We supply search, survey and patrol teams that work from fields and roadsides with no runway. They need an electric fixed-wing unmanned aircraft for observation that takes off and lands vertically.

1. It takes off and lands on a small flat patch, and flies on its wing in between.
2. It stays up for 2.5 hours on one charge, searching at about 60 km/h, and can make 90 km/h against wind.
3. It carries 2 kg of payload, camera included. Take-off mass is 13 kg at most.
4. The camera gives live daylight and thermal pictures all round, from level to straight down. Another payload can be fitted in its place.
5. It takes 4 g in flight and on landing. In a 9 g stop the battery stays where it is.
6. Span is 2.8 m at most. It comes apart for a van, with no piece longer than 1.5 m, using hands and hex keys only.
7. It works in dust and light rain, and in sun that heats it to 55 °C.
8. It has two data links, satellite navigation and a transponder.
9. One switch, clear of every propeller, stops them all whatever the autopilot does.
10. We plan 40 aircraft a year. This is a premium product: performance comes before price, but tooling must pay back at that number.
11. The maker is a small aircraft workshop with mills, lathes, sheet-metal work, routers, polymer printing, welding, painting and anodising. Moulders, foundries, extruders, circuit-board makers and carbon-tube suppliers are within reach. It has no composite lay-up.

# The design

Places are given from the wing root's leading edge: x outward, y aft, z up.

**1. What the brief asks of the structure**
- At 13 kg the weight is 128 N, so each of four lift rotors carries 32 N in hover.
- At 4 g each wing lifts 13 × 9.81 × 4 / 2, about 250 N, centred some 490 mm outside its root.
- A 4 g landing puts about 250 N on each of two legs.
- At 9 g a 4.2 kg battery pushes with 370 N.

**2. Four rotors to rise, one propeller to travel**
- A plain multicopter loses on endurance. Hover takes about 2.4 kW, so 85 per cent of a 1,060 Wh pack lasts 23 minutes.
- Tilting the front rotors would save a pusher drive of about 0.3 kg, but puts two moving pivots in the lift path. I keep all rotors fixed.
- The rotors stand 814 mm apart across and 760 mm fore and aft, on two booms under the wing. Their 400 mm discs pass 116 mm ahead of the wing and 29 mm behind it.
- They lean 3 degrees outward. In hover each adds 32 × sin 3° × 0.38 = 0.6 N m of yaw to its own drag torque.
- The tail is a Y. Its lower fin is also the third foot.

**3. A wing that mass keeps small**
- The wing has 0.48 m² at 2.5 m span. With a lift coefficient of 1.15 it stalls near 65 km/h at 11.3 kg and 70 km/h at 13 kg, so it cruises near 85 km/h.
- Searching at 60 km/h needs a stall near 50 km/h, which at 13 kg means 0.94 m². That fits the span limit but doubles a wing of about 1.6 kg, and mass is already short. The faster cruise stands only until the buyer answers the question in section 12.

**4. Metal skins on foam**
- Without lay-up, the choice is printed nylon or sheet. A 1.5 mm nylon skin weighs 1.5 kg/m² and has a stiffness (E × t) of 2.6 kN/mm. Aluminium of 0.3 mm weighs 0.8 kg/m² and has 21 kN/mm.
- The skins are bonded to routed PVC foam with 18 mm cells. Flat sheet of that width buckles at 3.6 × 70,000 × (0.3/18)² = 70 MPa, against an estimated 47 MPa at 4 g.
- The groove for the joiner's sleeve is 23.5 mm wide. Bare skin over it would buckle at 3.6 × 70,000 × (0.3/23.5)² = 41 MPa, so a foam strip 16 mm wide is bonded between sleeve and upper skin. At most about 5 mm stays free beside it, which holds to 3.6 × 70,000 × (0.3/5)² = 907 MPa, far above the 47.
- A carbon joiner, 19.9 mm outside and 16 mm inside, runs through the fuselage and 270 mm into each wing. At 4 g it sees 250 × 490 / 450 mm³ = 270 MPa. The tube is straight while the wing rises 1 degree, so it drops 5 mm within the wing, which limits its diameter.

**5. A fuselage in four printed lengths**
- The shells are sintered PA12, 1.5 mm thick, with frames, bosses and wing stubs grown in. Moulds for four large hollow shells would not pay back at 40 a year.
- Bonded laps of 12 mm join them. The longest shell is 376 mm, which suits a common powder bed.

**6. Lift drives and booms**
- At 32 N a rotor takes about 32 × 10.2 m/s / 0.65 = 500 W, or 0.8 N m at 5,900 rpm. The motor is rated at 0.8 N m, so hover at full mass has no continuous margin. It lasts minutes. Whether the windings bear that on a 55 °C day has to be worked out; if not, a stronger motor must go in.
- Full thrust of 66 N takes about 1.7 N m, against a peak of 1.8. A spent battery still gives an estimated 48 N per rotor, 1.5 times the weight in all.
- Each motor stands on a milled 6061 channel that plugs 40 mm into the boom and also cools the speed controller. The motor has its own two ball bearings; there is no gearing.
- The boom is an octagonal carbon tube, 38 × 25 × 1.5 mm. Two 10 mm posts of 7075 run from its floor into a wing rib, and two M5 screws hold it. One front rotor alone at full thrust pulls 66 × 372 / 103 = 240 N on the rear screw.

**7. Pusher and control surfaces**
- The pusher takes about 400 W in cruise from an 1,800 W motor. A pitch of 254 mm at 8,500 rpm gives 36 m/s, well above 90 km/h.
- Its 396 mm propeller clears flat ground by only 8 mm at rest, so it starts after lift-off.
- An aileron needs about 0.5 × 383 Pa × 0.016 m² × 0.044 m = 0.13 N m at 90 km/h. Its servo is rated at 0.6 N m, and arm and horn are equal. The ruddervators are smaller and use the same servo.
- The surfaces turn on 2 mm steel wires in plain bushes. A middle bearing locates each nylon aileron, which has 1.5 mm at each end to grow in the heat.

**8. A camera that leaves with its floor**
- The gimbal, its controller and the fan sit on one belly tub with four screws. Another payload comes on its own tub.
- Two direct-drive motors turn the camera. Less than 0.1 kg carried 5 mm off balance needs 0.005 N m, against 0.03 N m rated at the tilt motor. A slip ring gives endless pan.
- Tilt runs from 20 degrees up to 90 down. The camera hangs 60 mm above the ground.

**9. Power, leads and heat**
- The 44 V, 24 Ah pack lies under the nose hatch, between a screwed stop and two ribs on the bulkhead.
- All five motors at their peak draw about 221 A, through a 250 A fuse and plug. Each wing takes 80 A at full thrust and 90 A at that peak, which is all that its plugs are rated for.
- Leads lie in open grooves of the foam before the upper skin goes on. There are no hoses.
- The avionics tray is 4 mm aluminium and spreads heat. A fan giving about 3 litres a second carries 3.6 W per kelvin, so 32 W warms the air by 9 K.
- The arming switch on the deck opens transistors in the supply of all five controllers. It is about 250 mm from the nearest blade tip.

**10. Making**
- Sintered PA12: shells, hatch, tub, tail, control surfaces, ribs, wing tips, aileron frames, pods, covers, pylons, leg sockets, antenna mounts, battery stop, camera housing.
- Laser-cut aluminium: wing skins (formed), avionics tray, gimbal and propeller plates, gimbal yoke (bent once).
- Routed: foam cores and sleeve strips, and the laminate battery tray.
- Turned: firewall, lock pins, studs, fin rods, posts, screw seats, crush sleeves, hub cap.
- Milled: motor mounts.
- From a board maker: the power board.
- Cut from sheet: foam gaskets and the rubber fin shoe. Cut from wire: the hinge wires.
- Bought: carbon tubes, motors, propellers, servos, battery, electronics, connectors, screws.

**11. Assembly and service**
1. Melt in the inserts, then bond the fuselage sections.
2. Fit the pusher on its firewall, then the avionics tray from below on its cable loops.
3. Fit the payload tub and the antennas.
4. Build each wing on its lower skin on a flat table, with the foam strip bonded on its joiner sleeve. Lay the leads, close the upper skin, then fit aileron, wire and tip.
5. Slide the wings on the joiner and turn in the lock pins. Screw the booms under the wings, then fit tail and fin.
6. Strap in the battery, close the hatch and fit the propellers last.

For service, three screws open the hatch and four release the tub. The aileron wire draws out once the wing tip is off.

**12. Check against the brief**
1. Vertical take-off: met by thrust, 192 N on a spent battery against 128 N. The change to wing flight is to be tested. Rough ground is a weak spot because of the 8 mm under the pusher: legs and fin must lengthen, by an amount still to be set.
2. Endurance: missed, about 1.7 hours at an estimated 470 W. Search at 60 km/h: missed, about 85. 90 km/h: to be tested. The wing must grow to at least the 0.94 m² of section 3, and the battery for 2.5 hours has to be worked out with it.
3. Payload: missed. The budget is 11.3 kg with the light gimbal, but a tally with leads, paint and glue comes to about 12.5 kg. That leaves 0.5 kg beside the 0.3 kg gimbal. The 13 kg limit holds only with that load. The full 2 kg makes 12.5 + 1.7 = 14.2 kg, and a wing of 0.94 m² 15.8 kg. At that mass the wing needs 0.94 × 15.8 / 13 = 1.14 m². Even at 2.8 m span that is a mean chord of 1.14 / 2.8 = 0.41 m, but the front and rear discs leave only 0.76 − 0.40 = 0.36 m between them, so the booms must lengthen and the tail must grow with the wing. All this adds still more, as do a larger battery and stronger lift motors, which need wing plugs rated above 90 A. Question to the buyer: may take-off mass rise beyond 15.8 kg, or which of payload, endurance and search speed comes first?
4. Camera: range and exchange met. The level view all round is missed, as legs, fin and pusher propeller cross it. The gimbal must drop below them in flight, on a lift yet to be designed.
5. 4 g: the 18 mm cells hold by calculation, and so does the skin over each joiner sleeve, on its foam strip. The joiner isn't shown to hold: its 270 MPa needs a limit at 55 °C from the tube's maker, then a proof load. That skin, the bonded joints and the landing are to be tested. A 100 N side load on a foot bends a boom post to an estimated 240 MPa. Battery at 9 g: to be tested.
6. Span: met, 2.5 m. Longest piece: met, the fuselage at 1.28 m. Hands and hex keys: met, as the lock pins turn by hand and the boom screws have hex sockets.
7. Dust, rain and heat: gaskets and growth gaps are provided, but the belly vents are open; to be tested. They need a filter against dust and spray that leaves the fan its flow. Each unit's limit must be checked against air at 55 + 9 = 64 °C.
8. Links, navigation and transponder: met, with two radios, one receiver and one transponder.
9. Cut-off switch: met for its circuit, missed for its place. A hand must pass between the rotor discs to reach it, and can be cut while they turn. The switch must move to a wing tip, 1,250 − 407 − 200 = 643 mm outside the discs; its lead and the room for it there have to be worked out.
10. Cost: not costed. No piece made here needs a mould.
11. Making: met, as section 10 uses only the workshop's trades and suppliers within reach, and no lay-up.

**13. Open points**
The model that follows does not have these changes yet.
- Switch at the wing tip: no aircraft is released before it is in.
- Longer legs and fin, gimbal lift and vent filter: the same holds for these.
- Wing, booms, tail, battery, lift motors with their plugs, and take-off mass: release waits for the buyer's answer.

design.py (build123d, millimetres) builds the pieces and their assembly, and ends with product, the parts list, where each made piece names the folder of its shop programs. Its other words: bodies: what moves as one, the first standing still; joins: how the copies of a body hold; joints: a tree, each at 0 in the pose drawn; loops: pins that close a linkage; cables: drawn only; order: each copy with the way it comes from, and how far; show: about six seconds of the product at work; yearly: how many are made in a year; spec: the ratings, loads, sizes and flows of such a product; drives: what moves each axis; tools: tool points with their payload; balances: it walks, flies, swims or balances. Part 1 of 4:

FILE: design.py
"""Electric quadplane for observation: four lift rotors on two booms, a pusher behind a Y tail, a camera gimbal under the belly."""
import math
from functools import cache

from build123d import *


# Airframe axes: x to the left wing, y aft from the wing root's leading edge, z up, the wing's chord level.
STANCE = Pos(0, 0, -9) * Rot(-3, 0, 0)  # at rest on two legs and the fin, nose up
BOND, SLIDE = 0.15, 0.3  # epoxy line; play in a sintered bore

# Fuselage. Rows: y, then (half width, height) of the crown's edge, cheek, sill, chine, flank and belly's edge
HULL = [
    (-402, (3, 199), (5, 198), (7, 197), (9, 195), (7, 193), (4, 191)),
    (-399, (7, 207), (13, 204), (18, 200), (23, 195), (18, 189), (11, 184)),
    (-391, (12, 218), (22, 212), (30, 205), (37, 196), (29, 184), (20, 174)),
    (-372, (20, 234), (33, 225), (43, 213), (54, 199), (44, 179), (33, 162)),
    (-340, (29, 254), (43, 240), (54, 222), (69, 204), (57, 177), (43, 153)),
    (-290, (35, 276), (52, 255), (64, 230), (83, 210), (68, 176), (51, 148)),
    (-210, (39, 299), (61, 273), (74, 241), (98, 220), (80, 178), (57, 144)),
    (-120, (42, 311), (68, 285), (82, 256), (107, 233), (87, 182), (60, 141)),
    (-30, (44, 316), (71, 290), (88, 268), (112, 245), (91, 187), (61, 140)),
    (70, (44, 318), (73, 292), (92, 272), (113, 250), (91, 191), (59, 142)),
    (170, (42, 318), (74, 293), (91, 273), (109, 251), (87, 200), (55, 153)),
    (250, (38, 316), (67, 293), (82, 274), (95, 252), (77, 208), (49, 166)),
    (340, (31, 310), (52, 291), (63, 274), (72, 253), (59, 216), (39, 182)),
    (460, (24, 301), (38, 286), (45, 272), (51, 254), (43, 224), (28, 197)),
    (600, (18, 290), (29, 281), (35, 270), (38, 256), (33, 231), (20, 211)),
    (720, (14, 287), (24, 279), (29, 269), (31, 257), (27, 239), (15, 222)),
    (820, (10, 285), (19, 279), (25, 269), (27, 257), (23, 245), (11, 234)),
]
ROUNDING = (0.16, 0.46, 0.3, 0.22, 0.46, 0.14)  # share of the shorter facet that each corner takes
CROWN, BELLY = 0.14, 0.04  # camber of the top and bottom facets
WALL = 1.5
REBATE, DOUBLER = WALL + 0.2, 2 * WALL + 0.2
JOINTS_Y, LAP = (-62, 290, 550), 12  # bonded laps that fit the printer
TAIL_END = 815
HATCH_SEAM = [(-366, 286), (-318, 227), (-238, 234), (-160, 248), (-66, 267), (12, 338), (12, 380), (-366, 380)]  # y, z
TUB_SEAM = [(25, 100), (215, 100), (215, 190), (25, 190)]
SEAM, LIP = 1, 7
SEAL_T, SEAL_SEAT = 1, 2.2  # foam tape, and the floor of its groove under the skin: squeezed 30 per cent
BULKHEADS_Y = (17, 222)
REAR_FRAME_Y = 420
NOSE_RING = 6.5  # depth of the ring that carries the nose and the battery

# Wing sections: per cent of chord aft and up, and the radius at that corner
WING_FOIL = ((78, 5.1, 450), (46, 9.1, 280), (22, 9.3, 130), (7, 6, 34), (1.7, 2.9, 7), (-0.3, 0, 2.8), (1.8, -2.8, 5), (8, -5, 32), (28, -6.4, 220))
TAIL_FOIL = ((62, 3.6, 300), (28, 4.7, 150), (10, 3.6, 40), (2.4, 2.3, 4), (-0.6, 0, 1.3), (2.4, -2.3, 4), (10, -3.6, 40), (28, -4.7, 150), (62, -3.6, 300))

# Lifting surfaces: section, span, sweep of the leading edge, root chord, tip chord, half the trailing edge
WING_PLAN = (WING_FOIL, 1072, 45, 240, 140, 0.9)
TAIL_PLAN = (TAIL_FOIL, 305, 113, 194, 105, 0.5)
FIN_PLAN = (TAIL_FOIL, 141, 92, 160, 78, 0.5)
HALF_SPAN, ROOT_X, ROOT_GAP, GASKET_T, GASKET_W = 1250, 142, 2, 3, 2.5
DIHEDRAL = 1
ROOT = Pos(ROOT_X, 0, 251)
WING = ROOT * Rot(0, -DIHEDRAL, 0)
TAIL = Pos(38, 591, 282) * Rot(0, -32, 0)
FIN = Pos(0, 645, 190) * Rot(0, 90, 0)
WING_STUB = [(-ROOT_GAP, 0, 240, 240), (-30, 0, 240, 240), (-40, -62, 335, 250), (-68, -50, 326, 285)]
TAIL_STUB = [(-ROOT_GAP, -1, 195, 195), (-17, -8, 205, 205), (-30, -34, 234, 265)]
FIN_STUB = [(-ROOT_GAP, -1, 161, 161), (-28, -20, 177, 180), (-56, -72, 226, 270)]
WING_HOLLOW = [(5, -4), (20, -10), (66, -13), (205, -2), (205, 5), (180, 11), (110, 19), (55, 19.5), (18, 12), (5, 5)]
TAIL_HOLLOW = [(6, -2), (20, -4.5), (48, -6), (86, -5), (86, 5), (48, 6), (20, 4.5), (6, 2)]
TIP_SCREWS = [Pos(1065, 85, -8.53) * Rot(180, 0, 0), Pos(1065, 135, -5.13) * Rot(184.8, 0, 0)]  # on the lower face
WING_TIP = [(0, 1), (0.35, 0.93), (0.65, 0.77), (0.88, 0.52), (1, 0.25)]  # share of the tip's span, size of the section

# Wing structure
SKIN = 0.3
UNDER_SKIN = SKIN + BOND
LAP_FACET = 7  # the flat under the nose, where the upper skin laps over the lower
JOINER, JOINER_D, JOINER_IN = (85, 8), 20, 270  # y and z; the largest straight tube that the dihedral leaves room for, 270 MPa at 4 g
SLEEVE_D, JOINER_PLAY = 22, 0.1
SLEEVE_STRIP_W = 16  # foam that carries the upper skin over the sleeve's groove
ROOT_RIB_T, BOOM_RIB_X, RIB_WALL, TIP_SPIGOT = 20, (255, 279), 1.2, 14
CELL_W = 18  # the upper skin takes 47 MPa at 4 g, and buckles between two webs of the core at 70
CELLS_Y = (40, 62, 87, 112, 134, 156, 178, 200)
INNER_CELLS = [(26, 249, CELLS_Y[:2] + CELLS_Y[5:])]  # from x, to x, rows
OUTER_CELLS = [(285, 395, CELLS_Y), (401, 511, CELLS_Y[:-1]), (517, 603, CELLS_Y[:2]), (609, 748, CELLS_Y[1:5]), (754, 899, CELLS_Y[1:5]), (905, 1052, CELLS_Y[1:5])]
GROOVE_W, GROOVE_FLOOR = 6, 3.5  # ways for leads and the hinge wire, open from above until the upper skin goes on
LEAD_Y, LEAD_Z, PROBE_LEAD_X = 132, 11.3, 530  # the servo's and the probe's leads pass over the boom's socket
WING_ROOT = dict(stud=(61, 4), plug=(129, 3), pin=(175, 3))  # y, z of what stands out of the root
TAIL_ROOT = dict(stud=(49, 0), rod=(73, 0), plug=(100, 0), pin=(122, 0))
STUD_D, STUD_OUT, STUD_IN, LOCK_AT, STUD_FLAT = 8, 20, 18, 11, (1.5, 4)  # depth and length of the flat that clocks a stud
INCIDENCE_PIN, TAIL_DOWEL = (8, 36), (4, 24)
TAIL_ROD_D, TAIL_ROD_OUT, TAIL_ROD_IN = 8, 38, 122
FIN_RODS_Y, FIN_ROD_D, FIN_ROD_OUT, FIN_ROD_IN, FIN_LOCK_AT = (105, 60), 6, 62, 48, 53
BIG_PLUG, SMALL_PLUG, MAIN_PLUG = (12, 38, 14), (6, 14, 10), (17, 38, 14)  # height, width, depth of a connector's body
PLUG_EAR, PLUG_LEDGE, PLUG_FLOAT = 8, 4, 0.5  # length of its ears, depth of the ledge that they are screwed to, its play on them

# Control surfaces: plan, inner and outer end, hinge as a share of the chord, servo's place along the hinge, depth of its cover's seat, droop, travel
AILERON = (WING_PLAN, 526, 890, 0.75, 60, 1.2, 0, 20)
RUDDERVATOR = (TAIL_PLAN, 45, 255, 0.72, 36, 0, 5, 25)
HINGE_D, HINGE_GAP, CHEEK = 2, 0.8, 7.5
AILERON_END_GAP = 1.5  # room for the nylon aileron to outgrow the aluminium wing in the heat; its knuckle locates it
HINGE_BUSH, KNUCKLE_W, KNUCKLE_R = (3.5, 2.03, 3), 4, 3.1  # outside, bore, length: 0.2 degree of play at the horn; the aileron's middle bearing
WIRES = {AILERON: (-5.2, 537.5), RUDDERVATOR: (-45.2, 267)}  # start along the hinge and length of each wire
HORN, PUSHROD = 16, 50  # arm and horn are equal, so the ratio is one
SERVO, SERVO_SHAFT, SERVO_LUG, SERVO_PLUG = (10, 30, 35), 7.5, 18, (4, 8, 8)
COVER_HALF, COVER_Y, COVER_T = 22, (-44, 13), 1.2
COVER_SCREWS = [Pos(x, y, -COVER_T) * Rot(180, 0, 0) for x in (-14, 14) for y in (-40, 9.5)]
LINK_X = 7  # from the servo's case to the pushrod

# Booms and lift rotors
BOOM_X, BOOM_Z, BOOM_RISE, CANT = 407, 222, 0.7, 3  # the rotors lean outward, for yaw control
BOOM = Pos(BOOM_X, 0, BOOM_Z) * Rot(-BOOM_RISE, CANT, 0)
BOOM_W, BOOM_H, BOOM_BEVEL, BOOM_WALL = 38, 25, 6, 1.5
ROTORS_Y = (-305, 455)
ROTOR_ANGLES = (-8, -78, -88, -45)
POD_TAIL, TUBE_END = 122, 100  # from the rotor axis to the pod's mouth and to the boom's end
POD = [(-87, 3, 4, 8), (-84, 9, 0, 11), (-76, 16, -4, 15), (-60, 25, -10, 19), (-34, 33, -15, 22), (0, 36, -16, 23), (36, 33, -16, 22), (70, 27, -15, 19), (100, 23, -15, 16), (POD_TAIL, 22, -15, 15)]  # y, half width, bottom, top
POD_FULLNESS = 0.76  # between an ellipse and a box
POD_COVER, POD_COVER_SIZE = Pos(0, 49, 15.5), (40, 30)  # over the phase plugs
MOUNT_W, MOUNT_HEAD, MOUNT_WALL, MOUNT_END = 24.5, (29, 40), 2, 140
MOUNT_Z = (-11, -5.5, 10.6)  # underside, motor face, top of the walls
MOUNT_RAMP = (20, 22, 14)  # where the walls start to rise, their slope, the radius at their foot
MOUNT_SCREWS_Y, CONTROLLER_Y = (110, 127, 135), 72
MOTOR_PCD, LIFT_MOTOR, PUSHER_MOTOR = 30, (58, 36), (50, 36)  # four M4 on a 30 circle; diameter, length
HUB_PITCH, HUB_T = 12, 6  # two M3 at 12
LIFT_D, PUSHER_D = 400, 396
LIFT_PITCH, PUSHER_PITCH = 200, 254  # a lift rotor gives 66 N at 8500 rpm, and 48 N on a spent battery against 32 in hover
LIFT_BLADE = [(0.04, 15, 4.5, 0), (0.12, 22, 4.5, 0), (0.22, 35, 4, 1), (0.36, 42, 3.5, 2), (0.55, 37, 3, 1), (0.75, 28, 2.2, 0), (0.92, 18, 1.6, -1), (1, 8, 1, -3)]
PUSHER_BLADE = [(0.04, 19, 12, 0), (0.12, 18, 11, 0), (0.22, 22, 8, 0), (0.36, 30, 6, 1), (0.55, 31, 4.5, 2), (0.75, 23, 3.2, 1), (0.92, 13, 2, 0), (1, 6, 1.2, 0)]
PYLON_Y, PYLON_W = (6, 226), 26
LEG_Y, LEG_D, LEG_L, LEG_WALL, LEG_BOLT_PITCH = 40, 35, 185, 1.5, 54
POST_D, POST_Z, POST_THREAD = 10, (BOOM_WALL - BOOM_H / 2, 38), 15  # the hardpoints stand on the boom's floor and reach into the wing
BOOM_SCREWS = [Pos(0, LEG_Y + LEG_BOLT_PITCH / 2, 55), Pos(0, 170, 45)]  # the seats of the two M5 heads on the wing, seen from the boom
BOOM_PLUG = Pos(0, WING_ROOT["plug"][0], 28) * Rot(180, 0, 0)
SCREW_SEAT, REAR_SCREW_SEAT = ((5.3, 9, 14, 2.5, screw.position.Z - POST_Z[1]) for screw in BOOM_SCREWS)  # bore, shank, flange, its thickness, length
CRUSH_SLEEVE, BUSH_CHAMFER = (5.3, 9, 11.5, 1.5, 7), 0.3
PROBE_X, PROBE_Y = 540, 62

# Pusher
THRUST_Z, PUSHER_ANGLE, PUSHER_HUB = 260, 22, 14
PUSHER_SHAFT, PUSHER_WASHER = 28, (24, 8.4, 2)  # an ISO 7093 washer spreads the nut's force over the wooden hub
FIREWALL_D, FIREWALL_T, SPIGOT_D, SPIGOT_L, SPIGOT_BORE = 50, 3, 44, 11, 38
FIREWALL_HOLE, PHASE_HOLE, PHASE_HOLE_D = 8, Pos(0, -12, FIREWALL_T), 13
PHASE_PLUG = (12, 5, 16)  # diameter, depth in the motor's base, length outside it
FIREWALL = Pos(0, TAIL_END, THRUST_Z) * Rot(-90, 0, 0)
FIREWALL_SCREWS = [FIREWALL * Rot(0, 0, a) * Pos(24.5, 0, -6) * Rot(0, 90, 0) for a in (90, -30, -150)]

# Battery and avionics
BATTERY, BATTERY_Y, FLOOR_Z = (108, 220, 88), -103, 163
FLOOR_FRAMES_Y, BATTERY_STOP, STRAPS_Y, STRAP_W = (-236, -118, 0), (80, 30, 13), (-165, -85), 20
STOP_SCREWS = [Pos(x, FLOOR_FRAMES_Y[0], FLOOR_Z) for x in (-28, 28)]
PLATE_T, BULKHEAD_WINDOW = 2, 84
BATTERY_PLUG = Pos(0, 14, 276) * Rot(90, 0, 90)
TRAY, TRAY_SIZE, TRAY_T = Pos(0, 120, 204), (132, 152), 4
TRAY_SCREWS = [(x, y) for x in (-60, 60) for y in (-70, 70)]
BOARD, BOARD_Y, STANDOFF, STANDOFF_D = (100, 66, 2.4), -39, 8, 4.2
BOARD_HOLES = [(x, y) for x in (-45, 45) for y in (-28, 28)]
TERMINALS, TERMINAL_D = [(12, -25), (-12, -25)], 5.6  # battery plus and minus
OUTLETS, OUTLET_PITCH = [(27, 22), (-27, 22), (31, -23)], (14, 7.2)  # left wing and right wing (QS8), pusher (XT60)
CONVERTER_PLUGS, SENSE_PLUG, ARMING_PLUG = [(8.5, 28), (-8.5, 28), (0, 28)], (45, 8), (-45.5, 8)
AUTOPILOT_Y, DAMPER_H = 48, 8
AUTOPILOT_HOLES = [(x, y) for x in (-42, 42) for y in (-17, 17)]
UNITS = {"Speed controller": (19, 56, 12), "Radio": (37, 57, 12), "Transponder": (47, 54, 10), "Navigation receiver": (30, 40, 10),
         "Converter": (20, 36, 11), "Gimbal controller": (28, 34, 8)}  # cases; each has an ear at both ends
FAN, FAN_SIZE, FAN_BORE = Pos(0, 170, 165), (50, 50, 10), 47
FAN_HOLES = [(x, y) for x in (-20, 20) for y in (-20, 20)]
EAR, BAY = 3.5, 5  # from the case to the ear's hole; depth of the socket bays

# Antennas
BLOCK, BLOCK_SIZE, BLOCK_SCREWS_Y = Pos(0, 28, 320), (36, 65, 19), (-2, 27)
ANTENNAS = [Pos(16 * side, y, 28) * Rot(0, 18 * side, 0) for side in (1, -1) for y in (-20, 14)]
MAST_FOOT, FOOT_SIZE, MAST_RAKE, MAST_D, MAST_L = Pos(0, 201, 320), (42, 56, 3), 14, 8, 92
ANTENNA_GASKET, MAST_GASKET, DECK_GASKET_T, DECK_RECESS = (32, 17), (16, 16), 1.5, 1  # foam frames 3 wide round the cable ways, squeezed a third
ANTENNA_WAYS = [Pos(0, place.position.Y, 0) for place in ANTENNAS[:2]]
FOOT_SCREWS = [(x, y) for x in (-15, 15) for y in (-22, 22)]
MAST = Pos(0, 0, 3) * Rot(-MAST_RAKE, 0, 0)
MAST_HEAD = Pos((MAST * Pos(0, 0, MAST_L + 5)).position)
BUTTON = Pos(0, 275, 315)  # the arming switch

# Gimbal
PAN = Pos(0, 72, 135)  # the face of the pan motor's rotor
TILT_DROP, CAMERA_R, CAMERA_X, CAMERA_FACE = 35, 27, (-23, 13, 38), 22  # ends and split of the camera
TILT = PAN * Pos(0, 0, -TILT_DROP)
YOKE_T, YOKE_W, YOKE_X, YOKE_WINDOW = 2.5, 26, -26, 17
PAN_MOTOR, TILT_MOTOR, GIMBAL_PITCH, PAN_PITCH = (35, 20), (28, 14), 16, 28
GIMBAL_POSTS = [(x, y) for x in (-28, 28) for y in (-22, 22)]
GIMBAL_CONTROLLER_Y, GIMBAL_T = 44, 3
THERMAL, DAYLIGHT = (2.3, 21), (21.7, 17)  # place along the tilt axis and size of each camera
CAP_D, CAP_T, CAP_RECESS, CAP_LEAD_D = 22, 7, (10, 5.8), 4


# ---------------------------------------------------------------- outer shapes

def hull_corners(y):
    """The corners of the half section at y, on curves through the rows that never overshoot them."""
    ys = [row[0] for row in HULL]
    i = max([0] + [k for k in range(len(ys) - 1) if ys[k] <= y])
    step = ys[i + 1] - ys[i]
    t = (y - ys[i]) / step

    def blend(values):
        rates = [(b - a) / (v - u) for a, b, u, v in zip(values, values[1:], ys, ys[1:])]
        slopes = [rates[0], *(2 * p * q / (p + q) if p * q > 0 else 0 for p, q in zip(rates, rates[1:])), rates[-1]]
        return (1 - t) ** 2 * ((1 + 2 * t) * values[i] + t * step * slopes[i]) + t * t * ((3 - 2 * t) * values[i + 1] + (t - 1) * step * slopes[i + 1])

    return [Vector(blend([row[k][0] for row in HULL]), y, blend([row[k][1] for row in HULL])) for k in range(1, 7)]


@cache
def hull_section(y, inset):
    """The faceted outline at y, inset under the skin: the poles of each rounded corner and each facet."""
    def ring(at):
        half = hull_corners(at)
        return [Vector(0, at, half[0].Z + CROWN * half[0].X), *half, Vector(0, at, half[-1].Z - BELLY * half[-1].X), *(Vector(-p.X, at, p.Z) for p in half[::-1])]

    here, behind, corners = ring(y), ring(y + 1), []
    for k, p in enumerate(here):
        a, b = ((q - r).normalized().cross(Vector(0, -1, 0)) for q, r in ((p, here[k - 1]), (here[(k + 1) % len(here)], p)))
        mitre = (a + b) / (1 + a.dot(b))
        corners.append(p + mitre * inset * math.hypot(1, (behind[k] - p).dot(mitre.normalized())))
    bends = []
    for k, share in enumerate((0.72, *ROUNDING, 0.72, *ROUNDING[::-1])):
        p, back, on = corners[k], corners[k - 1] - corners[k], corners[(k + 1) % len(corners)] - corners[k]
        reach = share * (back.length ** -4 + on.length ** -4) ** -0.25
        bends.append([p + back.normalized() * reach, p, p + on.normalized() * reach])
    return [strip for a, b in zip(bends, bends[1:] + bends[:1]) for strip in (a, [a[-1], b[0]])]


@cache
def hull(y0, y1, inset=0):
    """The fuselage from the row ahead of y0 to the row behind y1, as one solid of smooth patches."""
    ys = [row[0] for row in HULL][bool(inset):]
    spans = [(a, b) for a, b in zip(ys, ys[1:]) if b > y0 and a < y1]

    def poles(y, reach):
        return [[p + (q - o) * reach for o, p, q in zip(*strips)] for strips in zip(*(hull_section(y + step, inset) for step in (-0.5, 0, 0.5)))]

    faces = [Face.make_bezier_surface(list(net)) for a, b in spans for net in zip(poles(a, 0), poles(a, (b - a) / 3), poles(b, (a - b) / 3), poles(b, 0))]
    ends = [Face(Wire([Edge.make_bezier(*strip) for strip in poles(y, 0)])) for y in (spans[0][0], spans[-1][1])]
    return Solid(Shell(faces + ends))


def foil_edges(table, x, lead, chord, edge, inset=0, depth=None, rounding=1):
    """A wing section as lines and arcs, from the trailing edge over the top and back; depth is the chord that sets its thickness."""
    points = [Vector(x, lead + chord, edge), *(Vector(x, lead + u * chord / 100, v * (depth or chord) / 100) for u, v, _ in table), Vector(x, lead + chord, -edge)]
    ways = [(b - a).normalized() for a, b in zip(points, points[1:])]
    inward = [Vector(0, -way.Z, way.Y) * inset for way in ways]
    short = 2 * (inset + 0.6 - edge) / (ways[0].Z + ways[-1].Z) * (inset > edge)  # an inner outline ends before its two sides meet
    edges, last = [], points[0] + inward[0] + ways[0] * short
    for k, (_, _, radius) in enumerate(table):
        reach = radius * rounding * math.tan(math.radians(ways[k].get_angle(ways[k + 1])) / 2)
        start, end = points[k + 1] - ways[k] * reach + inward[k], points[k + 1] + ways[k + 1] * reach + inward[k + 1]
        edges += [Edge.make_line(last, start), Edge.make_tangent_arc(start, ways[k], end)]
        last = end
    return edges + [Edge.make_line(last, points[-1] + inward[-1] - ways[-1] * short)]


def closed(edges):
    return Wire([*edges, Edge.make_line(edges[-1] @ 1, edges[0] @ 0)])


def chord_at(plan, x):
    """Leading edge and chord at the station x."""
    _, span, sweep, root, tip, _ = plan
    return sweep * x / span, root + (tip - root) * x / span


def foil_at(plan, x):
    """The section at x. The trailing edge is equally thick all along, so the last corners slide aft to keep the facets behind them plane."""
    table, root, edge = list(plan[0]), plan[3], 100 * plan[5]
    for k, side in ((0, 1), (-1, -1)):
        (u, v, radius), (u0, v0, _) = table[k], table[k + side]
        ahead, behind = (v - v0) / (u - u0), (side * edge / root - v) / (100 - u)
        slide = side * edge * (1 / chord_at(plan, x)[1] - 1 / root) / (ahead - behind)
        table[k] = (u + slide, v + ahead * slide, radius)
    return table


def tucked(table, chord, depth):
    """The section with its lap facet set in by depth; the facet's corners slide along their other facets."""
    table, k = list(table), LAP_FACET
    corners = [Vector(u, v) for u, v, _ in table]
    for corner, other in ((k - 1, k - 2), (k, k + 1)):
        along = (corners[other] - corners[corner]).normalized()
        moved = corners[corner] + along * (100 * depth / chord / along.cross((corners[k] - corners[k - 1]).normalized()).length)
        table[corner] = (moved.X, moved.Y, table[corner][2])
    return table


def station(plan, x, inset=0, tuck=0):
    lead, chord = chord_at(plan, x)
    return foil_edges(tucked(foil_at(plan, x), chord, tuck), x, lead, chord, plan[5], inset)


def panel(plan, x0, x1, inset=0, tuck=0):
    """A lifting surface between two stations, as one solid."""
    return Solid.make_loft([closed(station(plan, x, inset, tuck)) for x in (x0, x1)], ruled=True)


def wing_room(x0, x1, wall=0):
    """What the wing's skins and their glue enclose."""
    return panel(WING_PLAN, x0, x1, UNDER_SKIN + wall, UNDER_SKIN)


def surface_z(plan, x, y):
    """Heights of the lower and the upper face."""
    cut = Edge.make_line((x, y, -50), (x, y, 50))
    found = [p.Z for gap, p, _ in (edge.distance_to_with_closest_points(cut) for edge in station(plan, x)) if gap < 1e-4]
    return min(found), max(found)


def fairing(plan, rows):
    """The stub that blends a lifting surface into the fuselage. Rows: station, leading edge, chord, depth; the inner rows only pull its curve."""
    nets = []
    for x, lead, chord, depth in rows:
        edges = foil_edges(plan[0], x, lead, chord, 0.9, 0, depth)
        corners = [Vector(x, lead + u * chord / 100, v * depth / 100) for u, v, _ in plan[0]]
        nets.append([[edge @ 0, *corners[k // 2:(k + 1) // 2], edge @ 1] for k, edge in enumerate(edges)] + [[edges[-1] @ 1, edges[0] @ 0]])
    ends = [Face(Wire([Edge.make_bezier(*strip) for strip in net])) for net in (nets[0], nets[-1])]
    return Solid(Shell([Face.make_bezier_surface(list(net)) for net in zip(*nets)] + ends))


def oval(y, half, bottom, top, inset=0):
    """A full oval across y."""
    mid, wide, high = (bottom + top) / 2, half - inset, (top - bottom) / 2 - inset
    return Wire([Edge.make_bezier(*((i * wide * u, y, mid + k * high * v) for u, v in ((1, 0), (1, POD_FULLNESS), (POD_FULLNESS, 1), (0, 1))[::i * k])) for i, k in ((1, 1), (-1, 1), (-1, -1), (1, -1))])


def blade(diameter, pitch, rows, hand):
    """One propeller blade along x, twisted to the pitch. Rows: share of the radius, chord, thickness, offset of the chord's middle."""
    rings, halves = [], (slice(0, 4), slice(3, 7))
    for share, chord, thick, offset in rows:
        radius = share * diameter / 2
        twist = math.degrees(math.atan(pitch / (2 * math.pi * radius))) * min(1, (share / 0.32) ** 2)
        place = Pos(radius, hand * offset, 0) * Rot(hand * twist, 0, 0)
        rings.append([point(place, 0, u * chord / 2, v * thick * 2 / 3) for u, v in ((1, 0), (1, 1), (-1, 1), (-1, 0), (-1, -1), (1, -1), (1, 0))])

    def poles(k, reach):
        return [p + (b - a) * (reach / (b - a).X) for a, p, b in zip(rings[max(k - 1, 0)], rings[k], rings[min(k + 1, len(rings) - 1)])]

    steps = [b[0].X - a[0].X for a, b in zip(rings, rings[1:])]
    faces = [Face.make_bezier_surface([ring[half] for ring in (rings[k], poles(k, step / 3), poles(k + 1, -step / 3), rings[k + 1])]) for k, step in enumerate(steps) for half in halves]
    return Solid(Shell(faces + [Face(Wire([Edge.make_bezier(*ring[half]) for half in halves])) for ring in (rings[0], rings[-1])]))


# ---------------------------------------------------------------- places and features

FLIP, ALONG_X, ALONG_Y = Rot(180, 0, 0), Rot(0, 90, 0), Rot(-90, 0, 0)
UP = (Align.CENTER, Align.CENTER, Align.MIN)
CUT = Mode.SUBTRACT


def point(place, *xyz):
    return (place * Pos(*xyz)).position if xyz else place.position


def heading(place, *xyz):
    return point(place, *xyz) - place.position


def mirrored(place):
    """The same place on the right side."""
    (a, b, c), (d, e, f), (g, h, i) = place.position, heading(place, 1, 0, 0), heading(place, 0, 0, 1)
    return Plane((-a, b, c), x_dir=(d, -e, -f), z_dir=(-g, h, i)).location


def pair(*places):
    return [*places, *map(mirrored, places)]


def turned_pair(place):
    """Both places of a piece whose own x must stay mirrored."""
    return [place, mirrored(place) * Rot(0, 0, 180)]


def block(x0, x1, y0, y1, z0, z1):
    return Solid.make_box(x1 - x0, y1 - y0, z1 - z0, Plane((x0, y0, z0)))


def slab(y0, y1):
    return block(-200, 200, y0, y1, 50, 400)


def peg(place, d, z0, z1):
    return place * Solid.make_cylinder(d / 2, z1 - z0, Plane((0, 0, z0)))


def across(points, grow=0, radius=9):
    """A side outline (y, z) with round corners, drawn right through the fuselage."""
    outline = Wire.make_polygon([(-200, y, z) for y, z in points])
    outline = Face(outline).fillet_2d(radius, outline.vertices()).outer_wire()
    return Solid.extrude(Face(outline.offset_2d(grow) if grow else outline), (400, 0, 0))


def window(x, y, z, width, height, radius=10):
    """A round-cornered opening in the frame at y."""
    face = Face.make_rect(width, height)
    return Pos(x, y - 2, z) * ALONG_Y * Solid.extrude(face.fillet_2d(radius, face.vertices()), (0, 0, 7))


def half_outline(*points):
    """The half section (radius, z) of a round piece."""
    return Face(Wire.make_polygon([(r, 0, z) for r, z in points]))


def holes(places, d, depth, above=0, lead=0):
    """Holes that go down from each place, with a lead-in; above clears the way to them."""
    r = d / 2
    mouth = [(r, -lead), (r + lead, 0)] if lead else []
    tool = Solid.revolve(half_outline((0, -depth), (r, -depth), *mouth, (r + lead, above or 0.01), (0, above or 0.01)), 360, Axis.Z)
    add([place * tool for place in places], mode=CUT)


def at_points(points, z=0):
    return [Pos(x, y, z) for x, y in points]


def two_holes(pitch, z=0):
    return at_points([(0, -pitch / 2), (0, pitch / 2)], z)


def motor_holes(z=0):
    return [Rot(0, 0, 45 + 90 * k) * Pos(MOTOR_PCD / 2, 0, z) for k in range(4)]


def ear_holes(name, z=0):
    return two_holes(UNITS[name][1] + 2 * EAR, z)


def plug_screws(size):
    return two_holes(size[1] + PLUG_EAR, 2 - PLUG_LEDGE)


def plug_seats(faces, size):
    """Room for a connector half behind each face, with a ledge and a screw hole for each ear."""
    x, y = size[0] / 2 + PLUG_FLOAT, size[1] / 2 + PLUG_FLOAT
    room = block(-x, x, -y, y, -size[2] - 6, 0).fuse(block(-x, x, -y - PLUG_EAR, y + PLUG_EAR, -PLUG_LEDGE, 6))
    add([face * room for face in faces], mode=CUT)
    holes([face * screw for face in faces for screw in plug_screws(size)], 1.7, 7.5)


def stud_seats(places, d, depth):
    """Blind bores in a root, each with a step that clocks its stud."""
    holes([place * FLIP for place in places], d + 0.2, depth, above=1, lead=0.4)
    add([place * (peg(Pos(), d + 1, depth - STUD_FLAT[1] + 0.3, depth + 0.5) & block(d / 2 - STUD_FLAT[0] + 0.1, d, -d, d, 0, depth + 1)) for place in places])


def on_root(yz, x=0):
    """A place on a root face, its z along the span."""
    return Pos(x, *yz) * ALONG_X


def other_hand(piece):
    with BuildPart() as part:
        add(piece)
        mirror(about=Plane.YZ, mode=Mode.REPLACE)
    return part.part


def ground_z(y, place=Pos()):
    """Height of the ground under the airframe, or a place on it, at y."""
    return -point(STANCE * place, 0, y, 0).Z / heading(STANCE * place, 0, 0, 1).Z


LEVEL = Rot(0, DIHEDRAL, 0)  # the joiner's direction, seen from the wing
UNDER_WING = WING.inverse() * BOOM  # the boom, seen from the wing
MATE = Pos(0, 0, ROOT_GAP) * FLIP  # a plug's face, seen from its socket's
WING_LOCK = Pos(-LOCK_AT, WING_ROOT["stud"][0], WING_ROOT["stud"][1] + 17)
TAIL_LOCK = Pos(-LOCK_AT, TAIL_ROOT["stud"][0], 11.5)
FIN_LOCK = Pos(-FIN_LOCK_AT, FIN_RODS_Y[0], -11) * FLIP
# Blind bores of the field joints: place, diameter, depth. Studs and the fin's rods stop on their floors, which take the fin's landings
WING_BORES = [(place, STUD_D + 1, STUD_OUT - ROOT_GAP) for place in pair(ROOT * on_root(WING_ROOT["stud"], -ROOT_GAP))]
TAIL_BORES = [(place, d + SLIDE, out - ROOT_GAP) for name, d, out in (("rod", TAIL_ROD_D, TAIL_ROD_OUT + 1), ("stud", STUD_D + 0.5, STUD_OUT), ("pin", TAIL_DOWEL[0], TAIL_DOWEL[1] / 2 + 1))
              for place in pair(TAIL * on_root(TAIL_ROOT[name], -ROOT_GAP))]
TAIL_BORES += [(FIN * on_root((y, 0), -ROOT_GAP), FIN_ROD_D + SLIDE, FIN_ROD_OUT - ROOT_GAP) for y in FIN_RODS_Y]
HATCH_SCREWS = [Pos(x, -318, 264) * Rot(26, 0, 0) for x in (-27, 27)]
HATCH_SCREWS += [Pos(0, -29, 318.2) * Rot(0, 0, 180)]
TUB_SCREWS = [Pos(side * x, y, z) * FLIP for side in (-1, 1) for x, y, z in ((42, 35, 142), (28, 205, 159))]
STOP = Pos(0, BATTERY_Y - (BATTERY[1] + BATTERY_STOP[1]) / 2, FLOOR_Z + PLATE_T)
SEAT = 3.5  # from a cover screw's head to its insert
DAMPER_Z = PAN_MOTOR[1] - DAMPER_H
TRAY_UNITS = {"Radio": [Pos(x, -37, 0) * FLIP for x in (35, -35)], "Speed controller": [Pos(0, -37, 0) * FLIP],
              "Transponder": [Pos(-15, 39, 0) * FLIP], "Navigation receiver": [Pos(24, 39, 0) * FLIP],
              "Converter": [Pos(27, 9, TRAY_T) * Rot(0, 0, 90), Pos(-27, 9, TRAY_T) * Rot(0, 0, 90), Pos(55, 30, 0) * FLIP]}
LEG = BOOM * Pos(0, LEG_Y, 0) * Rot(0, -CANT, 0)
SOLE_T = 4
LEG_TOP = ground_z(LEG_D / 2 - 1, LEG) + SOLE_T + LEG_L
SHOE_T, SHOE_Y = 3, 768
SHOE = Pos(0, SHOE_Y, ground_z(SHOE_Y)) * Rot(-STANCE.orientation.X, 0, 0)


# ---------------------------------------------------------------- fuselage

def shell(y0, y1, doubled, rebated, solid, stubs=(), hollows=()):
    """The hollow fuselage from y0 to y1 with its frames and bosses. Where a cover or the next section laps over it, the wall is doubled and its outer half taken away."""
    skin, wall, step, doubler = (hull(y0 - 1, y1 + 1, inset) for inset in (0, WALL, REBATE, DOUBLER))
    room = wall.cut(*(zone.cut(doubler) for zone in doubled)) if doubled else wall
    add([skin, *stubs])
    if rebated:
        add([zone.cut(step) for zone in rebated], mode=CUT)
    add(slab(y0, y1), mode=Mode.INTERSECT)
    add((room.fuse(*hollows) if hollows else room).cut(*solid), mode=CUT)


def stub_hollow(points, depth):
    """The room in a stub, behind its root rib."""
    return Solid.extrude(Face(Wire.make_polygon([(-5, y, z) for y, z in points])), (-depth, 0, 0))


def both_sides(*solids):
    return [*solids, *(solid.mirror(Plane.YZ) for solid in solids)]


def floor_frame(y):
    # A low frame under the battery tray, with a bonding flange and a drain
    return block(-80, 80, y - 1, y + 1, 130, FLOOR_Z).fuse(block(-80, 80, y - 6, y + 6, FLOOR_Z - 2, FLOOR_Z)).cut(window(0, y, 146, 30, 18, 8))


def hatch_ears(screws):
    return [place * block(-6, 6, -28, 6, -SEAT - 7, -SEAT).fuse(block(-6, 6, -28, -20, -SEAT, 4)) for place in screws]


@cache
def make_hatch_seal():
    # Runs all round the hatch, in a groove of the lip
    with BuildPart() as part:
        add(across(HATCH_SEAM, -2.5).cut(across(HATCH_SEAM, -5.5)) & hull(-360, 0, SEAL_SEAT - SEAL_T))
        add(hull(-360, 0, SEAL_SEAT), mode=CUT)
    return part.part


def make_nose_shell():
    ears = hatch_ears(HATCH_SCREWS[:2])
    with BuildPart() as part:
        shell(HULL[0][0] - 1, JOINTS_Y[0] - BOND, [across(HATCH_SEAM, 5) & slab(-400, JOINTS_Y[0] - LAP - 0.3)], [across(HATCH_SEAM)],
              [*ears, *map(floor_frame, FLOOR_FRAMES_Y[:2]), *(peg(place, 9, -25, -1) for place in STOP_SCREWS)])
        add(across(HATCH_SEAM, -LIP).cut(*ears), mode=CUT)
        add(make_hatch_seal(), mode=CUT)
        holes([place * Pos(0, 0, -SEAT) for place in HATCH_SCREWS[:2]] + STOP_SCREWS, 4, 6)
        holes([Pos(0, -85, 150)], 4, 20)  # drain
    return part.part


def make_nose_hatch():
    with BuildPart() as part:
        bosses = [peg(place, 10, -SEAT, 6) for place in HATCH_SCREWS]
        add(hull(-360, 0) & across(HATCH_SEAM, -SEAM))
        add(hull(-360, 0, WALL).cut(*bosses), mode=CUT)
        holes(HATCH_SCREWS, 3.4, 5)
        holes(HATCH_SCREWS, 6.2, 0, above=6)
    return part.part


def make_centre_shell():
    front, rear = BULKHEADS_Y
    y0, y1 = JOINTS_Y[:2]
    tray_top = TRAY.position.Z + TRAY_T
    ears = [place * block(-6, 6, -17 if place.position.Y > 100 else -5, 5 if place.position.Y > 100 else 17, -SEAT - 7, -SEAT) for place in TUB_SCREWS]
    ears += hatch_ears(HATCH_SCREWS[2:])
    frames = [slab(front, front + 2).cut(window(0, front, 210, BULKHEAD_WINDOW, 96, 20), window(0, front, 301, 60, 20, 8), *(window(x, front, 242, 22, 34) for x in (-85, 85))),
              slab(rear - 1, rear + 1).cut(window(0, rear - 1, 240, 108, 112, 40)),
              block(-139, 139, JOINER[0] - 1, JOINER[0] + 1, 225, 330).cut(window(0, JOINER[0] - 1, 232, 160, 150, 62)), floor_frame(FLOOR_FRAMES_Y[2]),
              slab(y0 - 20, y0 + 8).fuse(across(HATCH_SEAM, 8)).cut(hull(y0 - 30, front, NOSE_RING))]
    frames += both_sides(block(BULKHEAD_WINDOW / 2 + 1, BULKHEAD_WINDOW / 2 + 4, BATTERY_Y + BATTERY[1] / 2 + 1, front + 1, 130, 330))  # the battery's rear stops
    roots = both_sides(peg(ROOT * on_root(JOINER), SLEEVE_D + 4, -62, -3), ROOT * block(-23, -3, 54, 68, -8, 30),
                       peg(ROOT * on_root(WING_ROOT["pin"]), 14, -22, -3), ROOT * on_root(WING_ROOT["plug"]) * block(-8, 8, -29, 29, -13, -3),
                       block(56, 64, front + 1, rear, tray_top, tray_top + 7))
    pads = [BLOCK * block(-20, 20, -30, 35, -6, 9), MAST_FOOT * block(-23, 23, -30, 30, -2, 9), peg(BUTTON, 22, -5, 9),
            *(peg(MAST_FOOT * place, 9, -9, 5) for place in at_points(FOOT_SCREWS))]
    with BuildPart() as part:
        shell(y0 - LAP, y1 + LAP, [across(HATCH_SEAM, 5).fuse(slab(y0 - 30, y0 + 5)), across(TUB_SEAM, 4), slab(y1 - 3, y1 + 30)],
              [across(HATCH_SEAM).fuse(slab(y0 - 30, y0)), across(TUB_SEAM), slab(y1, y1 + 30)],
              frames + roots + pads + ears, both_sides(WING * fairing(WING_PLAN, WING_STUB)), both_sides(WING * stub_hollow(WING_HOLLOW, 66)))
        add([across(seam, -LIP).cut(*ears) for seam in (HATCH_SEAM, TUB_SEAM)], mode=CUT)
        add(make_hatch_seal(), mode=CUT)
        holes([HATCH_SCREWS[2] * Pos(0, 0, -SEAT)], 4, 6)
        holes([place * Pos(0, 0, -SEAT) for place in TUB_SCREWS], 11, 0, above=9)
        # wing roots
        holes(pair(ROOT * on_root(JOINER, -ROOT_GAP)), SLEEVE_D + 2 * BOND, 72, above=1, lead=0.6)
        for place, d, depth in WING_BORES:
            holes([place], d, depth, above=1, lead=0.6)
        with BuildSketch(*pair(ROOT * on_root(WING_ROOT["pin"]))):  # a slot, so that the incidence pin only sets the angle
            SlotOverall(INCIDENCE_PIN[0] + 2, INCIDENCE_PIN[0] + SLIDE, rotation=90)
        extrude(amount=-INCIDENCE_PIN[1] / 2 - 1, mode=CUT)
        holes(pair(ROOT * on_root(WING_ROOT["pin"], -ROOT_GAP)), INCIDENCE_PIN[0], 2, above=1, lead=1.2)
        plug_seats(pair(ROOT * on_root(WING_ROOT["plug"], -ROOT_GAP)), BIG_PLUG)
        holes(pair(ROOT * WING_LOCK), WING_PIN[-1] + SLIDE, WING_PIN[-2] + 0.5)
        holes(pair(ROOT * WING_LOCK), 6, 9)
        holes(pair(ROOT * WING_LOCK), 9, 0, above=4)
        # collar of the battery socket, which hangs on the power board: it comes through the window, and its leads up the notch
        add(BATTERY_PLUG * block(-11, 11, -29, 29, -12, -2))
        add(block(-17, 17, front - 2, front + 10, 250, BATTERY_PLUG.position.Z), mode=CUT)
        plug_seats([BATTERY_PLUG], MAIN_PLUG)
        # seats on the deck
        add([place * block(-w / 2 - 0.2, w / 2 + 0.2, -l / 2 - 0.2, l / 2 + 0.2, 0, 9) for place, (w, l, _) in ((BLOCK, BLOCK_SIZE), (MAST_FOOT, FOOT_SIZE))], mode=CUT)
        add([BLOCK * place * block(-11, 11, -4, 5, -8, 1) for place in ANTENNA_WAYS], mode=CUT)
        holes([MAST_FOOT * MAST], 6, 12)
        holes([BUTTON], 12.2, 8)
        holes([BUTTON], 17, 0, above=6)
        # heat-set inserts
        holes([*(place * Pos(0, 0, -SEAT) for place in TUB_SCREWS), *(BLOCK * Pos(0, y, 0) for y in BLOCK_SCREWS_Y),
               *(MAST_FOOT * place for place in at_points(FOOT_SCREWS)), *(TRAY * place * FLIP for place in at_points(TRAY_SCREWS, TRAY_T))], 4, 7.5)
    return part.part


def make_payload_tub():
    # The payload module: another payload comes on a tub of its own, on the same four screws and the gimbal's plugs
    posts = [PAN * place for place in at_points(GIMBAL_POSTS, DAMPER_Z)]
    fan_posts = [FAN * place for place in at_points(FAN_HOLES)]
    with BuildPart() as part:
        add(hull(*BULKHEADS_Y) & across(TUB_SEAM, -SEAM))
        add(hull(*BULKHEADS_Y, WALL).cut(*(peg(place, 10, -SEAT, 6) for place in TUB_SCREWS), *(peg(place, 9, -20, 0) for place in posts + fan_posts),
                                         peg(FAN, FAN_SIZE[0], -20, 0).cut(peg(FAN, FAN_BORE, -21, 1))), mode=CUT)
        holes(TUB_SCREWS, 3.4, 5)
        holes(TUB_SCREWS, 6.2, 0, above=6)
        add([peg(place, 9, -6, 0) for place in posts])  # floors under the inserts, where the belly rises
        holes(posts, 4, 4.5)
        holes(fan_posts, 4, 5.5)
        holes([PAN], PAN_MOTOR[0] + 5, 0, above=12)
        # The fan blows about 3 litres a second up against the tray; the air runs forward over the radios and leaves beside the gimbal, 9 K warmer
        with BuildSketch(Plane.XY.offset(130)):
            for x, y, length in ((3.25, FAN.position.Y, 44), (9.75, FAN.position.Y, 40), (16.25, FAN.position.Y, 30), *((x, 80, 60) for x in (37, 43.5, 50))):
                with Locations((x, y), (-x, y)):
                    SlotOverall(length, 4.5, rotation=90)
        extrude(amount=32, mode=CUT)
    return part.part


def make_rear_shell():
    y0, y1 = JOINTS_Y[1:]
    frame = slab(REAR_FRAME_Y, REAR_FRAME_Y + 2).cut(window(0, REAR_FRAME_Y, 258, 76, 72, 30), window(0, REAR_FRAME_Y, 212.5, 28, 11, 4))  # the slot carries the harness
    with BuildPart() as part:
        shell(y0 + BOND, y1 + LAP, [slab(y1 - 3, y1 + 30)], [slab(y1, y1 + 30)], [frame])
    return part.part


def make_tail_cone():
    roots = both_sides(peg(TAIL * on_root(TAIL_ROOT["rod"]), 12, -47, -3), TAIL * block(-23, -3, 42, 56, -9, 16),
                       peg(TAIL * on_root(TAIL_ROOT["pin"]), 8, -16, -3), TAIL * on_root(TAIL_ROOT["plug"]) * block(-5, 5, -17, 17, -13, -3))
    rod_y = point(TAIL, 0, *TAIL_ROOT["rod"]).Y
    frames = [slab(rod_y - 1, rod_y + 1).cut(window(0, rod_y - 1, 234, 30, 24)), slab(TAIL_END - SPIGOT_L - 1, TAIL_END + 2)]
    fin = [*(peg(FIN * on_root((y, 0)), 9, -FIN_ROD_OUT - 3, -3) for y in FIN_RODS_Y), peg(FIN * FIN_LOCK, 11, -45, 25)]
    with BuildPart() as part:
        shell(JOINTS_Y[2] + BOND, TAIL_END, [], [], roots + frames + fin,
              [*both_sides(TAIL * fairing(TAIL_PLAN, TAIL_STUB)), FIN * fairing(FIN_PLAN, FIN_STUB)], [*both_sides(TAIL * stub_hollow(TAIL_HOLLOW, 18)), FIN * stub_hollow(TAIL_HOLLOW, 44)])
        add([peg(place, 9, -4, 0) for place in pair(TAIL * TAIL_LOCK)])
        for place, d, depth in TAIL_BORES:
            holes([place], d, depth, lead=0.5)
        plug_seats(pair(TAIL * on_root(TAIL_ROOT["plug"], -ROOT_GAP)), SMALL_PLUG)
        locks = [*pair(TAIL * TAIL_LOCK), FIN * FIN_LOCK]
        holes(locks, TAIL_PIN[-1] + SLIDE, TAIL_PIN[-2] + 0.2)
        holes(locks, 5, 6.5)
        holes(locks, 6.5, 0, above=22)
        holes([FIREWALL], SPIGOT_D + 0.2, SPIGOT_L + 3, lead=0.5)
        holes(FIREWALL_SCREWS, 3.4, 4)
        holes(FIREWALL_SCREWS, 6.2, 0, above=6)
    return part.part


def make_firewall():
    # A cup in the tail cone's mouth that carries the pusher
    r, bore, hole = SPIGOT_D / 2, SPIGOT_BORE / 2, FIREWALL_HOLE / 2
    with BuildPart() as part:
        revolve(half_outline((hole, 0), (bore, 0), (bore, -SPIGOT_L), (r - 0.5, -SPIGOT_L), (r, 0.5 - SPIGOT_L), (r, 0), (FIREWALL_D / 2, 0), (FIREWALL_D / 2, FIREWALL_T), (hole, FIREWALL_T)))
        holes(motor_holes(FIREWALL_T), 4.5, FIREWALL_T)
        holes([PHASE_HOLE], PHASE_HOLE_D, FIREWALL_T)
        holes([FIREWALL.inverse() * screw for screw in FIREWALL_SCREWS], 3, 7)
    return part.part


def make_battery_tray():
    # Bonded on three floor frames; the straps pass under it
    with BuildPart() as part:
        with BuildSketch():
            with Locations((0, FLOOR_FRAMES_Y[1])):
                RectangleRounded(BATTERY[0], FLOOR_FRAMES_Y[2] - FLOOR_FRAMES_Y[0] + 14, 12)
                with GridLocations(46, 72, 2, 3):
                    RectangleRounded(32, 56, 8, mode=CUT)
            with Locations(each(STOP_SCREWS, lift(-FLOOR_Z))):
                Circle(1.7, mode=CUT)
        extrude(amount=PLATE_T)
    return part.part


def make_battery_stop():
    # Sets the pack at the balance point, and holds it at 9 g (370 N) while the straps keep it down; screwed through the tray to a frame
    width, length, height = BATTERY_STOP
    with BuildPart() as part:
        with BuildSketch():
            RectangleRounded(width, length, 4)
        extrude(amount=height)
        with BuildSketch(Plane.XY.offset(PLATE_T)), Locations((0, -4)), GridLocations(19, 0, 4, 1):
            RectangleRounded(17, length, 2)
        extrude(amount=height, mode=CUT)
        holes([STOP.inverse() * place for place in STOP_SCREWS], 3.4, 0, above=height)
    return part.part


def tray_taps():
    """The M3 holes of the avionics tray."""
    ears = [(place * ear).position for name, places in TRAY_UNITS.items() for place in places for ear in ear_holes(name)]
    return [(p.X, p.Y) for p in ears] + [(x, y + AUTOPILOT_Y) for x, y in AUTOPILOT_HOLES]


STANDOFFS = [(x, y + BOARD_Y) for x, y in BOARD_HOLES]


def make_avionics_tray():
    # Also the heat spreader of the radios, converters and the pusher's controller
    with BuildPart() as part:
        with BuildSketch():
            RectangleRounded(*TRAY_SIZE, 5)
            for points, d in ((TRAY_SCREWS, 3.4), (STANDOFFS, STANDOFF_D), (tray_taps(), 3), ([(-15, 41)], 34), ([(24, 41)], 22)):
                with Locations(points):
                    Circle(d / 2, mode=CUT)
            with Locations((0, BOARD_Y + 1)), GridLocations(70, 0, 2, 1):
                RectangleRounded(25, 42, 5, mode=CUT)
        extrude(amount=TRAY_T)
    return part.part


def make_power_board():
    # The bare board
    with BuildPart() as part:
        with BuildSketch():
            Rectangle(*BOARD[:2])
            with Locations(BOARD_HOLES):
                Circle(1.6, mode=CUT)
            with Locations(TERMINALS):
                Circle(TERMINAL_D / 2, mode=CUT)
        extrude(amount=BOARD[2])
    return part.part


def deck_gasket(width, length):
    with BuildPart() as part:
        with BuildSketch():
            RectangleRounded(width, length, 5)
            RectangleRounded(width - 6, length - 6, 2, mode=CUT)
        extrude(amount=DECK_GASKET_T)
    return part.part


def make_antenna_gasket():
    return deck_gasket(*ANTENNA_GASKET)


def make_mast_gasket():
    return deck_gasket(*MAST_GASKET)

def make_antenna_block():
    width, length, height = BLOCK_SIZE
    with BuildPart() as part:
        with BuildSketch():
            RectangleRounded(width, length, 2)
        extrude(amount=height)
        chamfer(part.edges().group_by(Axis.Z)[-1], 1)
        add([peg(place, 13, -18, 0) for place in ANTENNAS])
        holes(ANTENNAS, 6.5, 4)  # SMA bulkhead jacks
        holes([place * Pos(0, 0, -3.01) for place in ANTENNAS], 9.6, 32)
        with BuildSketch(), Locations(ANTENNA_WAYS):
            RectangleRounded(*ANTENNA_GASKET, 5)
        extrude(amount=DECK_RECESS, mode=CUT)
        screws = [Pos(0, y, 4) for y in BLOCK_SCREWS_Y]
        holes(screws, 3.4, 5)
        holes(screws, 6.4, 0, above=height)
    return part.part


def make_mast_foot():
    with BuildPart() as part:
        with BuildSketch():
            RectangleRounded(*FOOT_SIZE[:2], 3)
        extrude(amount=FOOT_SIZE[2])
        with Locations(MAST * Pos(0, 0, -1)):
            Cone(7.5, 5.5, 17, align=UP)
        holes([MAST * Pos(0, 0, 16)], MAST_D + 0.2, 16, lead=0.4)
        holes([MAST], 6, 6)
        with BuildSketch():
            RectangleRounded(*MAST_GASKET, 5)
        extrude(amount=DECK_RECESS, mode=CUT)
        holes(at_points(FOOT_SCREWS, FOOT_SIZE[2]), 3.4, 4)
    return part.part


def make_mast_head():
    socket = Rot(-MAST_RAKE, 0, 0) * Pos(0, 0, -19) * FLIP
    with BuildPart() as part:
        revolve(half_outline((0, 0), (16, 0), (16, -2), (0, -2)))
        add(peg(socket, 12, -17.4, 0))
        add(peg(Pos(0, -1, 0), 14, -5, -1))
        holes([socket], MAST_D + 0.2, 14, lead=0.4)
        holes([socket], 6, 22)
        holes([Rot(0, 0, 90) * place for place in two_holes(23)], 3.4, 3)
    return part.part


# ---------------------------------------------------------------- field joints

# Lock pins: knob, stem, height of the knob, height of its flare, thread, pitch, thread's end, tip's end, tip's diameter
WING_PIN = (15, 8, 22, 7, 5, 0.8, 8, 27, 4)
TAIL_PIN = (10, 6, 14, 7, 4, 0.7, 6, 19, 3)
FIN_PIN = (10, 6, 28, 7, 4, 0.7, 6, 19, 3)
# The tip's cone finds the stud's cross hole from 1.3 off and draws the panel onto its gasket. The tip then stands right through the stud, and is
# still in it when the thread has run out. An O-ring, squeezed a quarter under the shoulder, keeps the pin from shaking loose
PIN_CONE, PIN_RELIEF, PIN_LIFT = (1.2, 2.5), 1.5, 0.75


def lock_pin(knob, stem, height, flare, thread, pitch, threaded, tip, tip_d):
    r, t, neck = thread / 2, tip_d / 2, thread / 2 - 0.7 * pitch
    with BuildPart() as part:
        revolve(half_outline((0, -tip), (t - PIN_CONE[0], -tip), (t, PIN_CONE[1] - tip), (t, -threaded), (r, r - t - threaded), (r, -PIN_RELIEF), (neck, -PIN_RELIEF),
                             (neck, 0), (stem / 2, 0), (stem / 2, height - flare), (knob / 2, height - 2), (knob / 2, height), (0, height)))
    return part.part


def make_wing_lock_pin():
    return lock_pin(*WING_PIN)


def make_tail_lock_pin():
    return lock_pin(*TAIL_PIN)


def make_fin_lock_pin():
    return lock_pin(*FIN_PIN)


LOCK_STUD = (STUD_D, STUD_OUT, STUD_IN, LOCK_AT, WING_PIN[-1] + SLIDE)
TAIL_STUD = (STUD_D, STUD_OUT, STUD_IN, LOCK_AT, TAIL_PIN[-1] + SLIDE)
FIN_ROD = (FIN_ROD_D, FIN_ROD_OUT, FIN_ROD_IN, FIN_LOCK_AT, FIN_PIN[-1] + SLIDE)


def locking_rod(d, out, inside, lock, hole):
    # Bonded into a root, where its flat turns the cross hole toward the lock pin
    r = d / 2
    with BuildPart() as part:
        revolve(half_outline((0, -out), (r - 1, -out), (r, 1 - out), (r, inside - 1), (r - 1, inside), (0, inside)))
        add(block(r - STUD_FLAT[0], d, -r, r, inside - STUD_FLAT[1], inside), mode=CUT)
        holes([Pos(r, 0, -lock) * ALONG_X], hole, d + 1)
    return part.part


def make_lock_stud():
    return locking_rod(*LOCK_STUD)


def make_tail_stud():
    return locking_rod(*TAIL_STUD)


def make_fin_rod():
    return locking_rod(*FIN_ROD)


def gasket(plan, open_to):
    """A band of closed-cell foam that fills the black seam at a root; 60 N squeeze the wing's from 3 to 2."""
    outline = closed(station(plan, 0, 0.2))
    with BuildPart() as part:
        extrude(Pos(GASKET_T / 2, 0, 0) * Face(outline), GASKET_T, dir=(-1, 0, 0))
        add(block(-9, 9, 0.93 * plan[3], 300, -9, 9), mode=CUT)
        add(Solid.extrude(Pos(-2, 0, 0) * Face(outline.offset_2d(-GASKET_W)), (4, 0, 0)) & block(-9, 9, 0.05 * plan[3], open_to, -30, 30), mode=CUT)
    return part.part


def make_wing_gasket():
    return gasket(WING_PLAN, WING_ROOT["pin"][0] + 25)


def make_tail_gasket():
    return gasket(TAIL_PLAN, TAIL_ROOT["pin"][0] + 8)


def make_fin_gasket():
    with BuildPart() as part:
        add(gasket(FIN_PLAN, FIN_RODS_Y[0]))
        holes([on_root((FIN_RODS_Y[0], 0), 2)], FIN_ROD_D, 4)
    return part.part


# ---------------------------------------------------------------- control surfaces

@cache
def hinge(control):
    """The hinge's place (x along it), its length, and the radius of the surface's nose at each end."""
    plan, x0, x1, share = control[:4]
    ends = []
    for x in (x0, x1):
        lead, chord = chord_at(plan, x)
        low, high = surface_z(plan, x, lead + share * chord)
        ends.append((Vector(x, lead + share * chord, (low + high) / 2), (high - low) / 2 - 0.35))
    (a, r0), (b, r1) = ends
    return Plane(a, x_dir=b - a, z_dir=(b - a).cross(Vector(0, 1, 0))).location, (b - a).length, r0, r1


@cache
def servo_place(control):
    """The servo's shaft, seen from the hinge; the servo lies on its cover, along the lower face."""
    place, along, seat = hinge(control)[0], control[4], control[5]
    under = []
    for y in (SERVO_SHAFT - PUSHROD - COVER_HALF, SERVO_SHAFT - PUSHROD + COVER_HALF):
        p = point(place, along, y, 0)
        under.append(surface_z(control[0], p.X, p.Y)[0] - p.Z)
    slope = (under[1] - under[0]) / (2 * COVER_HALF)
    return Pos(along, -PUSHROD, under[0] + slope * (COVER_HALF - SERVO_SHAFT) + seat + SERVO[0] / 2) * Rot(math.degrees(math.atan(slope)), 0, 0)


def cover_place(control):
    return hinge(control)[0] * servo_place(control) * Pos(0, SERVO_SHAFT, -SERVO[0] / 2) * Rot(0, 0, -90)


def nose_cone(control, x0, x1, grow):
    _, length, r0, r1 = hinge(control)
    return Solid.make_cone(*(r0 + (r1 - r0) * x / length + grow for x in (x0, x1)), x1 - x0, Plane((x0, 0, 0), x_dir=(0, 1, 0), z_dir=(1, 0, 0)))


def notch(control):
    """What the control surface takes out of the trailing edge."""
    place, length, r0, _ = hinge(control)
    return place * block(-HINGE_GAP, length + HINGE_GAP, -0.55 * r0, 99, -30, 30)


def hinge_spans(control):
    """The lengths of a surface's nose between its bearings; the aileron has a knuckle in the middle."""
    length, half, short = hinge(control)[1], KNUCKLE_W / 2 + HINGE_GAP, AILERON_END_GAP - HINGE_GAP
    return [(short, length / 2 - half), (length / 2 + half, length - short)] if control is AILERON else [(0, length)]


def bushes(control):
    """The mouths of the bearing seats in the fixed part and in the surface, seen from the hinge."""
    spans = hinge_spans(control)
    starts = [0] + [a for a, _ in spans[1:]]
    fixed = [Pos(a - HINGE_GAP, 0, 0) * ALONG_X for a in starts] + [Pos(hinge(control)[1] + HINGE_GAP, 0, 0) * ALONG_X * FLIP]
    return fixed, [mouth for a, b in spans for mouth in (Pos(a, 0, 0) * ALONG_X * FLIP, Pos(b, 0, 0) * ALONG_X)]


def cut_control_bay(control):
    """Cove, hinge hole, bearing seats, servo bay and the cover's seat in the fixed part."""
    place, length, r0, _ = hinge(control)
    cover = cover_place(control)
    add([notch(control), place * nose_cone(control, -HINGE_GAP, length + HINGE_GAP, 0.7)], mode=CUT)
    for _, end in hinge_spans(control)[:-1]:
        x0, x1 = end + HINGE_GAP, end + HINGE_GAP + KNUCKLE_W
        add(place * peg(ALONG_X, 2 * KNUCKLE_R, x0, x1).fuse(block(x0, x1, -r0 - 1, 0, -KNUCKLE_R, KNUCKLE_R)))
    holes([place * Pos(sum(WIRES[control]) + 0.3, 0, 0) * ALONG_X], HINGE_D + 0.6, WIRES[control][1] + 0.6)
    holes([place * mouth for mouth in bushes(control)[0]], HINGE_BUSH[0] + 0.2, HINGE_BUSH[2], lead=0.3)
    add(cover * block(-COVER_HALF - 0.3, COVER_HALF + 0.3, COVER_Y[0] - 0.3, COVER_Y[1] + 0.3, -5, 0), mode=CUT)
    add(cover * block(0.5 - COVER_HALF, COVER_HALF - 0.5, -SERVO[2] - 1, 5.5, -1, SERVO[0] + 0.3), mode=CUT)
    holes([cover * screw for screw in COVER_SCREWS], 1.7, 7.5)
    add([cover * block(-5, 5, COVER_Y[0] + reach, -SERVO[2], z, 8.5) for reach, z in ((2, -1), (-5, 2))], mode=CUT)  # way for the servo's plug
